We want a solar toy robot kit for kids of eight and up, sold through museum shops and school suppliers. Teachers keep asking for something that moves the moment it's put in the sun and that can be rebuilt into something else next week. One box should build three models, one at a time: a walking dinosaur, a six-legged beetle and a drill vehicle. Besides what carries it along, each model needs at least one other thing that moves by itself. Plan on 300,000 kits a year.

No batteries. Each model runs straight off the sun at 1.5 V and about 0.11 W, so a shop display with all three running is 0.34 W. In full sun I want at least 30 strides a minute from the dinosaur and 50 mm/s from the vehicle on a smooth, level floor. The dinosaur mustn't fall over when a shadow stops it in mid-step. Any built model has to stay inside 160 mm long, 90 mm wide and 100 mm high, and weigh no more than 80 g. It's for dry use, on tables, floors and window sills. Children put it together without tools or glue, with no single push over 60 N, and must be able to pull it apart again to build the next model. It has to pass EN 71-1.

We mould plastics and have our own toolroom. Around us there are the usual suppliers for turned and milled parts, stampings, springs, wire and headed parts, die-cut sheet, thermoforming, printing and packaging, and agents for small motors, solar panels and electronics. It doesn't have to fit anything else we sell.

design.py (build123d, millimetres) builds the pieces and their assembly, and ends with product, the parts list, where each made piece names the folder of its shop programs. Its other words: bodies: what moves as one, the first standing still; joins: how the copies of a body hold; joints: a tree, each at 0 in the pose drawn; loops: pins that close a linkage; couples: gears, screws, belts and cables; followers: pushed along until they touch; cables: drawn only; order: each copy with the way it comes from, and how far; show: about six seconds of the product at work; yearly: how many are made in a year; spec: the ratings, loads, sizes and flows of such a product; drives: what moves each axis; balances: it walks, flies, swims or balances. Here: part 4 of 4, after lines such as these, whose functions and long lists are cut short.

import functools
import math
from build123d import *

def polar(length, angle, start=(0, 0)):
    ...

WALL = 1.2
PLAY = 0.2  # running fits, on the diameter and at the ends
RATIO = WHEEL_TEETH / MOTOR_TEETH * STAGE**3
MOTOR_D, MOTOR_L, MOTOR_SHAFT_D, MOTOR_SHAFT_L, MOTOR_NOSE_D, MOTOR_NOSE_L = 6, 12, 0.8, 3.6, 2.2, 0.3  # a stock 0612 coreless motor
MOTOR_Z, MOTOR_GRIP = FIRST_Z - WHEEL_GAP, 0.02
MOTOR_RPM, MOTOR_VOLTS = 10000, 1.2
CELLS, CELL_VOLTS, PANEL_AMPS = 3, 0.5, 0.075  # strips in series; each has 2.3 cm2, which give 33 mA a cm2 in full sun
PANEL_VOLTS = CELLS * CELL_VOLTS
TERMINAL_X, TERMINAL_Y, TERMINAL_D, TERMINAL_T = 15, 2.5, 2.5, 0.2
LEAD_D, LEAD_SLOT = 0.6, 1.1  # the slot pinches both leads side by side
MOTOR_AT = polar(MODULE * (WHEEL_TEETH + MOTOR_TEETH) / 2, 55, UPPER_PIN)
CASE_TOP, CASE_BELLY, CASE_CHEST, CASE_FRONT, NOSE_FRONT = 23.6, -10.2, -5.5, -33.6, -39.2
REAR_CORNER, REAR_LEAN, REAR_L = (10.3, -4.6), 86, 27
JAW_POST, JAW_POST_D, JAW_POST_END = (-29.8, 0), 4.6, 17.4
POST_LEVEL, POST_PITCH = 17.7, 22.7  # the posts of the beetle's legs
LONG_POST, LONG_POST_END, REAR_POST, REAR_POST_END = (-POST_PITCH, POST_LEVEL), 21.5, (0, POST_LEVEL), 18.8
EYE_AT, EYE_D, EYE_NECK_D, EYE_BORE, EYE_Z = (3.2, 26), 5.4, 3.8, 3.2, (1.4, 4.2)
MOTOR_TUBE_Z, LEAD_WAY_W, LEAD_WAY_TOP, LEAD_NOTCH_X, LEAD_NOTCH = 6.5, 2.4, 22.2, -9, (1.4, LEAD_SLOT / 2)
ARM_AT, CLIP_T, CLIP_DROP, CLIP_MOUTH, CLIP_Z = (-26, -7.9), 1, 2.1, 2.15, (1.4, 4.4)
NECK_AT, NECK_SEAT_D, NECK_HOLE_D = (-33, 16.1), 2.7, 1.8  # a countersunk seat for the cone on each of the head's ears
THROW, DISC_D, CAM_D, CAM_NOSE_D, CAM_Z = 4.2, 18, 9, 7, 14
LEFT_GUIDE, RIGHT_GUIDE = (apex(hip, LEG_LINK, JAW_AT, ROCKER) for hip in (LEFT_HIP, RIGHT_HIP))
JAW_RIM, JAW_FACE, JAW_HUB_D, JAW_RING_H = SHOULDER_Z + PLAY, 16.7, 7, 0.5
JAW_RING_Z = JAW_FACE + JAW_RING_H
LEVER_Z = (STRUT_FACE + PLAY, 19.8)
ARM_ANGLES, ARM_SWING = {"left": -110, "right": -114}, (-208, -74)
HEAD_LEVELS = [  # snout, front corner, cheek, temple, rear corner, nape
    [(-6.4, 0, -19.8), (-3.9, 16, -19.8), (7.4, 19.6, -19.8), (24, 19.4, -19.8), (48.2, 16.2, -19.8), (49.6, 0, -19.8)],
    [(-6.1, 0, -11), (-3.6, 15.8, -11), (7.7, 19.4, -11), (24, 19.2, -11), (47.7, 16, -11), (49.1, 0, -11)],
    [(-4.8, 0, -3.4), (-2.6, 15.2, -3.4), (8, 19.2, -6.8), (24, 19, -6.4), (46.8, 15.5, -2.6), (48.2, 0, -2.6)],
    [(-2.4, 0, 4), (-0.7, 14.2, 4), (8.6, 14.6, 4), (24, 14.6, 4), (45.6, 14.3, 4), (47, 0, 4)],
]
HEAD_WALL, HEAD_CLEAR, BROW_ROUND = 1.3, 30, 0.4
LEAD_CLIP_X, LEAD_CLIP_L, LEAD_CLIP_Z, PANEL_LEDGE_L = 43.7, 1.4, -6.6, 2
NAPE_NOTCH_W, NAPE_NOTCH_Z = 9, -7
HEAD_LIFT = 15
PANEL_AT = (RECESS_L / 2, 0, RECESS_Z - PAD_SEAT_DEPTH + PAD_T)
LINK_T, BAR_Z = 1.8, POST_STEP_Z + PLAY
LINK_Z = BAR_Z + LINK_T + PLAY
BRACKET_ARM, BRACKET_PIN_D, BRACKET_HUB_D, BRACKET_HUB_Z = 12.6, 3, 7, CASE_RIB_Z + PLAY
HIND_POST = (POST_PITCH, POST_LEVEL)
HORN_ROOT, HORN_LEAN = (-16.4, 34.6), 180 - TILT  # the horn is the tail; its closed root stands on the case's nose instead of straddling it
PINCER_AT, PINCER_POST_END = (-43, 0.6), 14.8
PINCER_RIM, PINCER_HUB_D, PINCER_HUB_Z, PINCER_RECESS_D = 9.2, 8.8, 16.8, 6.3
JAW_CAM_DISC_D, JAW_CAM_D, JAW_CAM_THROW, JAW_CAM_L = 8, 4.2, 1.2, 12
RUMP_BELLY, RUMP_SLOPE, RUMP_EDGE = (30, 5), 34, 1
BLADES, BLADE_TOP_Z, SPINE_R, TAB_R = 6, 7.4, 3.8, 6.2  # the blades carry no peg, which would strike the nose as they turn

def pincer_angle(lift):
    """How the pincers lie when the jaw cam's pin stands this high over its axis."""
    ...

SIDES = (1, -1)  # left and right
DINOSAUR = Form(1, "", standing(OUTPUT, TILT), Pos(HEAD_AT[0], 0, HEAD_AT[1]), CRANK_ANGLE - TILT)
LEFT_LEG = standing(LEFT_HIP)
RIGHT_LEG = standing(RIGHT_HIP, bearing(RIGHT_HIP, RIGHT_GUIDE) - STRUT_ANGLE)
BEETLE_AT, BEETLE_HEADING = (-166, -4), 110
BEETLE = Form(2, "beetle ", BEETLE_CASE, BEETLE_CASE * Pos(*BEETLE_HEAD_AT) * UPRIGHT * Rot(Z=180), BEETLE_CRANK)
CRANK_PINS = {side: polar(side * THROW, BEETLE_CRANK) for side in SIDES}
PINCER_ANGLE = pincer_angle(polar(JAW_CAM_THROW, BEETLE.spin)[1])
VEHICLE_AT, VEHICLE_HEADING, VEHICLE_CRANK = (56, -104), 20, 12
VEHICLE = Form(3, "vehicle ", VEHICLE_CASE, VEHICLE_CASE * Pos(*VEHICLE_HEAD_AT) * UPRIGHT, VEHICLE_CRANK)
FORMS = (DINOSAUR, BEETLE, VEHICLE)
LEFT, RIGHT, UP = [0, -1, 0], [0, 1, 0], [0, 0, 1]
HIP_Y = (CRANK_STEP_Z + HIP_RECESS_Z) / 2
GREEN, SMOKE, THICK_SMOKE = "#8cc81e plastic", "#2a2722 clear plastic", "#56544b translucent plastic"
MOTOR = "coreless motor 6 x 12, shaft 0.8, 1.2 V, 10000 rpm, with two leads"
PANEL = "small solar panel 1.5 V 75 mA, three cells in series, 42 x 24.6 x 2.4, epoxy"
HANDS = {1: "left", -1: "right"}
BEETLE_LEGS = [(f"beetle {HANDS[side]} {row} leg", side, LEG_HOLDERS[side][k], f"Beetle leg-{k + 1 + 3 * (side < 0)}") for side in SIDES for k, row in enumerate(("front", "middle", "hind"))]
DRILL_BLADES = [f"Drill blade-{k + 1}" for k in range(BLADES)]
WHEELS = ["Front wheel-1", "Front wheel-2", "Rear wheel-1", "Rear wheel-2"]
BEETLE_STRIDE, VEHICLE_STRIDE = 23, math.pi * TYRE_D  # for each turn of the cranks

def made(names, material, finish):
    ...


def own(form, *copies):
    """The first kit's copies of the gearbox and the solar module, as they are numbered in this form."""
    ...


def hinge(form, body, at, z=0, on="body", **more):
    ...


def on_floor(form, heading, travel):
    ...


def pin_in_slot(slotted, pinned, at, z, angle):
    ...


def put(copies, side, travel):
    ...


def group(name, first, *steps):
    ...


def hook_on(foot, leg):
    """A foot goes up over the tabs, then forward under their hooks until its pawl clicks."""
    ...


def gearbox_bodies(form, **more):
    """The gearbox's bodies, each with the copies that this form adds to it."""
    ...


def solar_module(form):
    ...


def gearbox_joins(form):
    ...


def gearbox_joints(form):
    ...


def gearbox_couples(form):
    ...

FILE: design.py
def gearbox_groups(form):
    """What is put together aside. Panel and motor come wired together: the motor goes through the head's rear window before the panel is stuck down"""
    left, right, up = form.out(1), form.out(-1), list((form.head * Pos(Z=1)).position - form.head.position)
    return [
        group(form.prefix + "motor", own(form, "Motor can-1", "Motor shaft-1"), put(own(form, "Motor pinion-1"), left, 6)),
        group(form.prefix + "solar module", own(form, "Head-1"), put(own(form, "Foam pad-1", "Foam pad-2"), up, 8), put(own(form, "Solar panel-1", "Solar cells-1"), up, 8)),
        group(form.prefix + "output shaft", own(form, "Long shaft-1"), put(own(form, "Shaft gear-1"), right, 12)),
        group(form.prefix + "crown shaft", own(form, "Short shaft-1"), put(own(form, "Shaft gear-2"), right, 8)),
        group(form.prefix + "drill spindle", own(form, "Round shaft-3"), put(own(form, "Drill pinion-1"), form.way(0), 6), put(own(form, "Coupling-1"), form.way(180), 8)),
    ]


def gearbox_steps(form):
    """The gearbox is filled in its right half."""
    left, right = form.out(1), form.out(-1)
    return [
        put(f"@{form.prefix}motor", left, 16),
        put(own(form, "Round shaft-1", "Round shaft-2"), left, 12),
        put(f"@{form.prefix}output shaft", left, 26),
        put(own(form, "Crank disc-2"), right, 10),
        put(f"@{form.prefix}crown shaft", left, 20),
        put(own(form, "Compound gear-3"), left, 18),
        put(own(form, "Compound gear-2"), left, 20),
        put(own(form, "Compound gear-1"), left, 14),
        put(f"@{form.prefix}drill spindle", left, 16),
        put(own(form, "Crown gear-1"), left, 12),
        put(own(form, "Case left-1"), left, 18),
        put(own(form, "Crank disc-1"), left, 10),
    ]


def both(form, left, right, travel):
    """One copy from each side."""
    return [put(left, form.out(1), travel), put(right, form.out(-1), travel)]


def lead(form, side, finish):
    """From a pad of the panel, through the head's clip and the notch in the case's seam, over the fence and down the motor's tube to its back."""
    case, head = form.prefix + "body", "head" if form is DINOSAUR else form.prefix + "body"
    hand = side if form is not BEETLE else -side
    apart, back, channel = hand * LEAD_D / 2, MOTOR_Z - MOTOR_L, LEAD_WAY_TOP - LEAD_D - PLAY

    def in_head(x, y, z, fall):
        at = form.head * Pos(x, y, z)
        return [head, list(at.position), list((at * Pos(1, 0, -fall)).position - at.position)]

    def in_case(at, z, way):
        return [case, form.point(at, z), form.way(way)]

    between = {
        DINOSAUR: [in_head(HEAD_LEVELS[1][-1][0] - HEAD_WALL / 2, apart, NAPE_NOTCH_Z - 1.5, 0.5), in_case((LEAD_NOTCH_X - 3.5, CASE_TOP + 1.2), -apart, 10)],
        BEETLE: [in_case((LEAD_NOTCH_X - 4, CASE_TOP + 9), -apart, -80)],
        VEHICLE: [in_case((11, CASE_TOP + 5.5), -hand * 3, -100), in_case((EYE_AT[0], CASE_TOP + 1.4), -hand * 5.4, 180), in_case((LEAD_NOTCH_X - 1, CASE_TOP + 2.6), -hand * 4, 180)],
    }
    return {"d": LEAD_D, "finish": finish, "through": [
        in_head(PANEL_AT[0] + TERMINAL_X, side * TERMINAL_Y, PANEL_AT[2] - TERMINAL_T - LEAD_D / 2, 0.5),
        in_head(LEAD_CLIP_X, side * LEAD_D / 2, LEAD_CLIP_Z + LEAD_D, 0.6),
        *between[form],
        in_case((LEAD_NOTCH_X, CASE_TOP - WALL / 2), -apart, -60),
        in_case((LEAD_NOTCH_X + 4, channel + PLAY), -1 - apart, 0),
        [case, form.point((MOTOR_AT[0] + apart, channel), 1 - MOTOR_TUBE_Z), form.out(-1)],
        [case, form.point((MOTOR_AT[0] + apart, channel), back + 1), form.out(-1)],
        in_case((MOTOR_AT[0] + apart, MOTOR_AT[1] + MOTOR_D / 4), back - LEAD_D / 2, -90),
    ]}


product = {
    "name": "Solar dinosaur robot kit",  # in its three forms; a kit has one gearbox, one solar module, one tail and six blades, and builds one form at a time
    "yearly": 300000,
    "pieces": {
        **made(["Head", "Jaw left", "Jaw right", "Leg left", "Leg right", "Tail left", "Tail right", "Forearm left", "Forearm right", "Coupling"], "ABS", GREEN),
        **made(["Beetle leg", "Pincer left", "Pincer right", "Jaw cam", "Rump left", "Rump right", "Drill core", "Drill tip", "Nose left", "Nose right", "Hub cap"], "ABS", GREEN),
        "Drill blade": {"folder": "beetle_leg", "material": "ABS", "finish": GREEN},  # the beetle's six legs are the drill's six blades
        # The smoke pieces are all of one tinted transparent ABS (MABS), which looks darker where it is thick
        **made(["Case left", "Case right"], "ABS", SMOKE),
        **made(["Crank disc", "Foot left", "Foot right", "Guide link", "Pivot pin", "Front wheel", "Rear wheel", "Beetle post", "Vehicle post"], "ABS", THICK_SMOKE),
        **made(["Side bar", "Leg slider", "Leg bracket A", "Leg bracket B", "Horn collar left", "Horn collar right"], "ABS", THICK_SMOKE),
        **made(["Pincer pin"], "ABS", "#c4ccc6 plastic"),
        **made(["Motor pinion", "Drill pinion", "Shaft gear"], "acetal (POM)", "white plastic"),
        **made(["Compound gear"], "acetal (POM)", "#f0be1e plastic"),
        **made(["Crown gear"], "acetal (POM)", "#e0401c plastic"),
        **made(["Round shaft"], "cold-heading steel C10C", "nickel"),
        **made(["Short shaft", "Long shaft"], "steel C45", "nickel"),
        **made(["Foam pad"], "foam", "white foam"),
        "Motor can": {"bought": MOTOR, "material": "steel, nickel plated", "finish": "nickel", "grams": 1.5},
        "Motor shaft": {"bought": MOTOR, "material": "stainless steel", "finish": "steel", "grams": 0.05},
        "Solar panel": {"bought": PANEL, "material": "fibreglass and epoxy", "finish": "black plastic", "grams": 3.6},
        "Solar cells": {"bought": PANEL, "material": "silicon", "finish": "#1c2238 plastic", "grams": 0.3},
    },
    "bodies": {
        **gearbox_bodies(DINOSAUR, body=["Tail left-1", "Tail right-1", "Pivot pin-1", "Pivot pin-2"]),
        "head": solar_module(DINOSAUR),
        "jaw": ["Jaw left-1", "Jaw right-1"],
        "guide link": ["Guide link-1"],
        "left leg": ["Leg left-1", "Foot left-1"],
        "right leg": ["Leg right-1", "Foot right-1"],
        "left forearm": ["Forearm left-1"],
        "right forearm": ["Forearm right-1"],

        **gearbox_bodies(BEETLE, spindle=["Jaw cam-1"], body=[
            *solar_module(BEETLE), "Beetle post-1", "Horn collar left-1", "Horn collar right-1", "Tail left-2", "Tail right-2", "Rump left-1", "Rump right-1", "Front wheel-3",
            *(f"Pivot pin-{k}" for k in range(3, 7)), "Pincer pin-1", "Pincer pin-2"]),
        "beetle left bar": ["Side bar-1"],
        "beetle right bar": ["Side bar-2"],
        **{body: [holder, leg] for body, _, holder, leg in BEETLE_LEGS},
        "beetle pincers": ["Pincer left-1", "Pincer right-1"],

        **gearbox_bodies(VEHICLE, crank=["Rear wheel-1", "Rear wheel-2", "Hub cap-3", "Hub cap-4"], spindle=["Drill core-1", *DRILL_BLADES, "Drill tip-1"],
                         body=[*solar_module(VEHICLE), "Vehicle post-1", "Nose left-1", "Nose right-1", "Pivot pin-7", "Pivot pin-8"]),
        "vehicle left wheel": ["Front wheel-1", "Hub cap-1"],
        "vehicle right wheel": ["Front wheel-2", "Hub cap-2"],
    },
    "joins": [
        *(join for form in FORMS for join in gearbox_joins(form)),
        *([f"Pivot pin-{2 * k + 1 + (side < 0)}", post.format(HANDS[side]), "press"] for k, post in enumerate(("Case {}-1", "Case {}-2", "Rump {}-1", "Case {}-3")) for side in SIDES),
        *([f"Pincer pin-{k + 1}", f"Horn collar {hand}-1", "press"] for k, hand in enumerate(HANDS.values())),
        *([halves.format("left"), halves.format("right"), "press"] for halves in ("Tail {}-1", "Jaw {}-1", "Tail {}-2", "Horn collar {}-1", "Pincer {}-1", "Rump {}-1", "Nose {}-1")),
        *([half.format(hand), case.format(hand), "press"] for half, case in (("Horn collar {}-1", "Case {}-2"), ("Nose {}-1", "Case {}-3")) for hand in HANDS.values()),
        *([leg, holder, "press"] for _, _, holder, leg in BEETLE_LEGS),
        *([copy, "Drill core-1", "press"] for copy in (*DRILL_BLADES, "Drill tip-1", "Coupling-3")),
        *([f"Hub cap-{k + 1}", wheel, "press"] for k, wheel in enumerate(WHEELS)),
        *([*two, "press"] for two in (("Head-2", "Beetle post-1"), ("Head-3", "Vehicle post-1"), ("Jaw cam-1", "Coupling-2"), ("Front wheel-3", "Rump left-1"))),
        *([one.format(hand), other.format(hand), "snap"] for hand in HANDS.values() for one, other in (
            ("Head-1", "Case {}-1"), ("Forearm {}-1", "Case {}-1"), ("Tail {}-1", "Case {}-1"), ("Foot {}-1", "Leg {}-1"),
            ("Beetle post-1", "Case {}-2"), ("Tail {}-2", "Horn collar {}-1"), ("Rump {}-1", "Case {}-2"), ("Vehicle post-1", "Case {}-3"))),
        *([copy, f"Crank disc-{k + 1}", "snap"] for k, copy in enumerate(("Leg left-1", "Leg right-1", "Leg slider-1", "Leg slider-2", "Rear wheel-1", "Rear wheel-2"))),
    ],

    "joints": [
        *gearbox_joints(DINOSAUR),
        *(hinge(DINOSAUR, f"{HANDS[side]} leg", polar(side * THROW, DINOSAUR.crank), side * HIP_Y, "crank") for side in SIDES),
        hinge(DINOSAUR, "jaw", JAW_POST, JAW_FACE - 2),
        hinge(DINOSAUR, "guide link", JAW_POST, 2 - JAW_FACE),
        hinge(DINOSAUR, "head", NECK_AT, range=[-HEAD_LIFT, 0], holds_by=["Head-1", "Case left-1"]),
        *(hinge(DINOSAUR, f"{hand} forearm", ARM_AT, side * sum(CLIP_Z) / 2, range=[a - ARM_ANGLES[hand] for a in ARM_SWING], holds_by=[f"Forearm {hand}-1", f"Case {hand}-1"])
          for side, hand in HANDS.items()),

        on_floor(BEETLE, BEETLE_HEADING, 2 * BEETLE_STRIDE),
        *gearbox_joints(BEETLE),
        *(hinge(BEETLE, f"{hand} bar", REAR_POST, side * (BAR_Z + LINK_T / 2)) for side, hand in HANDS.items()),
        *(hinge(BEETLE, f"{hand} {row} leg", at, side * LINK_Z) for side, hand in HANDS.items() for row, at in (("front", LONG_POST), ("hind", HIND_POST))),
        *(hinge(BEETLE, f"{hand} middle leg", CRANK_PINS[side], side * HIP_Y, "crank") for side, hand in HANDS.items()),
        hinge(BEETLE, "pincers", PINCER_AT, (PINCER_RIM + PINCER_POST_END) / 2, range=[pincer_angle(lift * JAW_CAM_THROW) - PINCER_ANGLE for lift in (1.1, -1.1)]),

        on_floor(VEHICLE, VEHICLE_HEADING, VEHICLE_STRIDE),
        *gearbox_joints(VEHICLE),
        *(hinge(VEHICLE, f"{hand} wheel", JAW_POST, side * (JAW_RIM + JAW_RING_Z) / 2) for side, hand in HANDS.items()),
    ],
    "loops": [
        {"between": ["left leg", "jaw"], "at": [LEFT_GUIDE[0], -sum(LEVER_Z) / 2, LEFT_GUIDE[1]], "axis": LEFT},
        {"between": ["right leg", "guide link"], "at": [RIGHT_GUIDE[0], sum(LEVER_Z) / 2, RIGHT_GUIDE[1]], "axis": LEFT},
        *(pin_in_slot(f"beetle {hand} bar", "beetle crank", CRANK_PINS[side], side * (BAR_Z + LINK_T / 2), 90) for side, hand in HANDS.items()),
        *(pin_in_slot(f"beetle {hand} middle leg", "beetle body", REAR_POST, side * (LINK_Z + LINK_T / 2), 90) for side, hand in HANDS.items()),
        *(pin_in_slot(f"beetle {hand} bar", f"beetle {hand} {row} leg", (end * (POST_PITCH - BRACKET_ARM), POST_LEVEL), side * (BAR_Z + LINK_T / 2), 0)
          for side, hand in HANDS.items() for row, end in (("front", -1), ("hind", 1))),
    ],
    "couples": [couple for form in FORMS for couple in gearbox_couples(form)],
    "followers": [{"joint": "beetle pincers", "between": ["Pincer left-1", "Jaw cam-1"], "toward": 1}],
    # On the panel's 75 mA the motor gives 0.055 mN m running and 0.08 stalled; 320 to 1, and 85 per cent for each of the four meshes.
    # Walking takes about half of that current, so the motor runs at the panel's voltage.
    "drives": [{"joint": form.prefix + "crank", "by": own(form, "Motor can-1", "Motor shaft-1"), "rated": 0.009, "peak": 0.013, "speed": round(MOTOR_RPM * PANEL_VOLTS / MOTOR_VOLTS * 6 / RATIO)}
               for form in FORMS],
    "balances": True,
    # Each form has one rail: its panel's three cells, 1.5 V and 75 mA, feed its 1.2 V motor through a red and a black lead, and limit its current even when it stalls.
    # The leads come soldered to both, red to the motor's plus, so that it goes forward.
    # There is no cell, fuse, switch, driver or sensor: shade stops it.
    "cables": [lead(form, side, finish) for form in FORMS for side, finish in ((-1, "red plastic"), (1, "black plastic"))],
    "order": [
        # Dinosaur
        *gearbox_groups(DINOSAUR),
        {"put": ["Case right-1"]},
        *gearbox_steps(DINOSAUR),
        put(["Forearm left-1", "Forearm right-1"], DINOSAUR.way(-90), 8),
        put("@solar module", UP, 22),
        group("tail", "Tail right-1", put("Tail left-1", LEFT, 8)),
        put("@tail", DINOSAUR.way(REAR_LEAN - 90), 10),
        group("left limb", "Leg left-1", hook_on("Foot left-1", LEFT_LEG)),
        put("@left limb", LEFT, 26),
        put("Jaw left-1", LEFT, 22),
        group("right limb", "Leg right-1", hook_on("Foot right-1", RIGHT_LEG)),
        put("@right limb", RIGHT, 26),
        group("right cheek", "Jaw right-1", put("Guide link-1", [1, 0, 0], 10)),
        put("@right cheek", RIGHT, 22),
        *both(DINOSAUR, "Pivot pin-1", "Pivot pin-2", 8),

        # Beetle
        *gearbox_groups(BEETLE),
        group("horn", "Tail right-2", put("Tail left-2", BEETLE.out(1), 8)),
        group("rump", "Rump right-1", put("Rump left-1", BEETLE.out(1), 8), put("Front wheel-3", BEETLE.way(RUMP_SLOPE - 90), 8)),
        group("beetle", "Case right-2", *gearbox_steps(BEETLE),
              *both(BEETLE, "Horn collar left-1", "Horn collar right-1", 14),
              put("Jaw cam-1", BEETLE.way(180), 8),
              *both(BEETLE, "Pincer left-1", "Pincer right-1", 24),
              *both(BEETLE, "Pincer pin-1", "Pincer pin-2", 8),
              put("@horn", BEETLE.way(HORN_LEAN - 90), 10),
              put("@rump", BEETLE.way(REAR_LEAN - 90), 10),
              put("Beetle post-1", BEETLE.way(90), 8),
              put("@beetle solar module", BEETLE.way(90), 22),
              *both(BEETLE, "Side bar-1", "Side bar-2", 14),
              *(put(holder, BEETLE.out(side), 14) for _, side, holder, _ in BEETLE_LEGS),
              *both(BEETLE, ["Pivot pin-3", "Pivot pin-5"], ["Pivot pin-4", "Pivot pin-6"], 12),
              *(put(leg, BEETLE.out(side), 10) for _, side, _, leg in BEETLE_LEGS)),
        put("@beetle", UP, 20),

        # Drill vehicle
        *gearbox_groups(VEHICLE),
        group("drill", "Drill core-1", *(put(blade, list((VEHICLE.take_off * Pos(*polar(1, 360 * k / BLADES))).position - VEHICLE.take_off.position), 6) for k, blade in enumerate(DRILL_BLADES)),
              put("Drill tip-1", VEHICLE.way(180), 8)),
        group("vehicle", "Case right-3", *gearbox_steps(VEHICLE),
              put("@drill", VEHICLE.way(180), 8),
              *both(VEHICLE, "Nose left-1", "Nose right-1", 18),
              put("Vehicle post-1", UP, 8),
              put("@vehicle solar module", UP, 22),
              *both(VEHICLE, ["Front wheel-1", "Rear wheel-1"], ["Front wheel-2", "Rear wheel-2"], 16),
              *both(VEHICLE, "Pivot pin-7", "Pivot pin-8", 16),
              *both(VEHICLE, ["Hub cap-1", "Hub cap-3"], ["Hub cap-2", "Hub cap-4"], 6)),
        put("@vehicle", UP, 20),
    ],
    "show": [
        {"move": {"head": -8, "left forearm": -50, "right forearm": -46}, "seconds": 0.6},
        {"move": {"left forearm": 10, "right forearm": 14}, "seconds": 0.5},
        {"move": {"crank": 360}, "seconds": 1.6, "steady": True},
        {"move": {"crank": 720, "beetle crank": 360, "beetle travel": BEETLE_STRIDE}, "seconds": 1.6, "steady": True},
        {"move": {"crank": 1080, "beetle crank": 720, "beetle travel": 2 * BEETLE_STRIDE,
                  "vehicle crank": 360, "vehicle left wheel": 360, "vehicle right wheel": 360, "vehicle travel": VEHICLE_STRIDE}, "seconds": 1.6, "steady": True},
        {"move": {"head": 0, "left forearm": 0, "right forearm": 0}, "seconds": 0.7},
    ],
    "spec": {"size": [None, None, 80], "grams": 45 + 60 + 50, "volts": PANEL_VOLTS, "watts": round(len(FORMS) * PANEL_VOLTS * PANEL_AMPS, 2)},
}
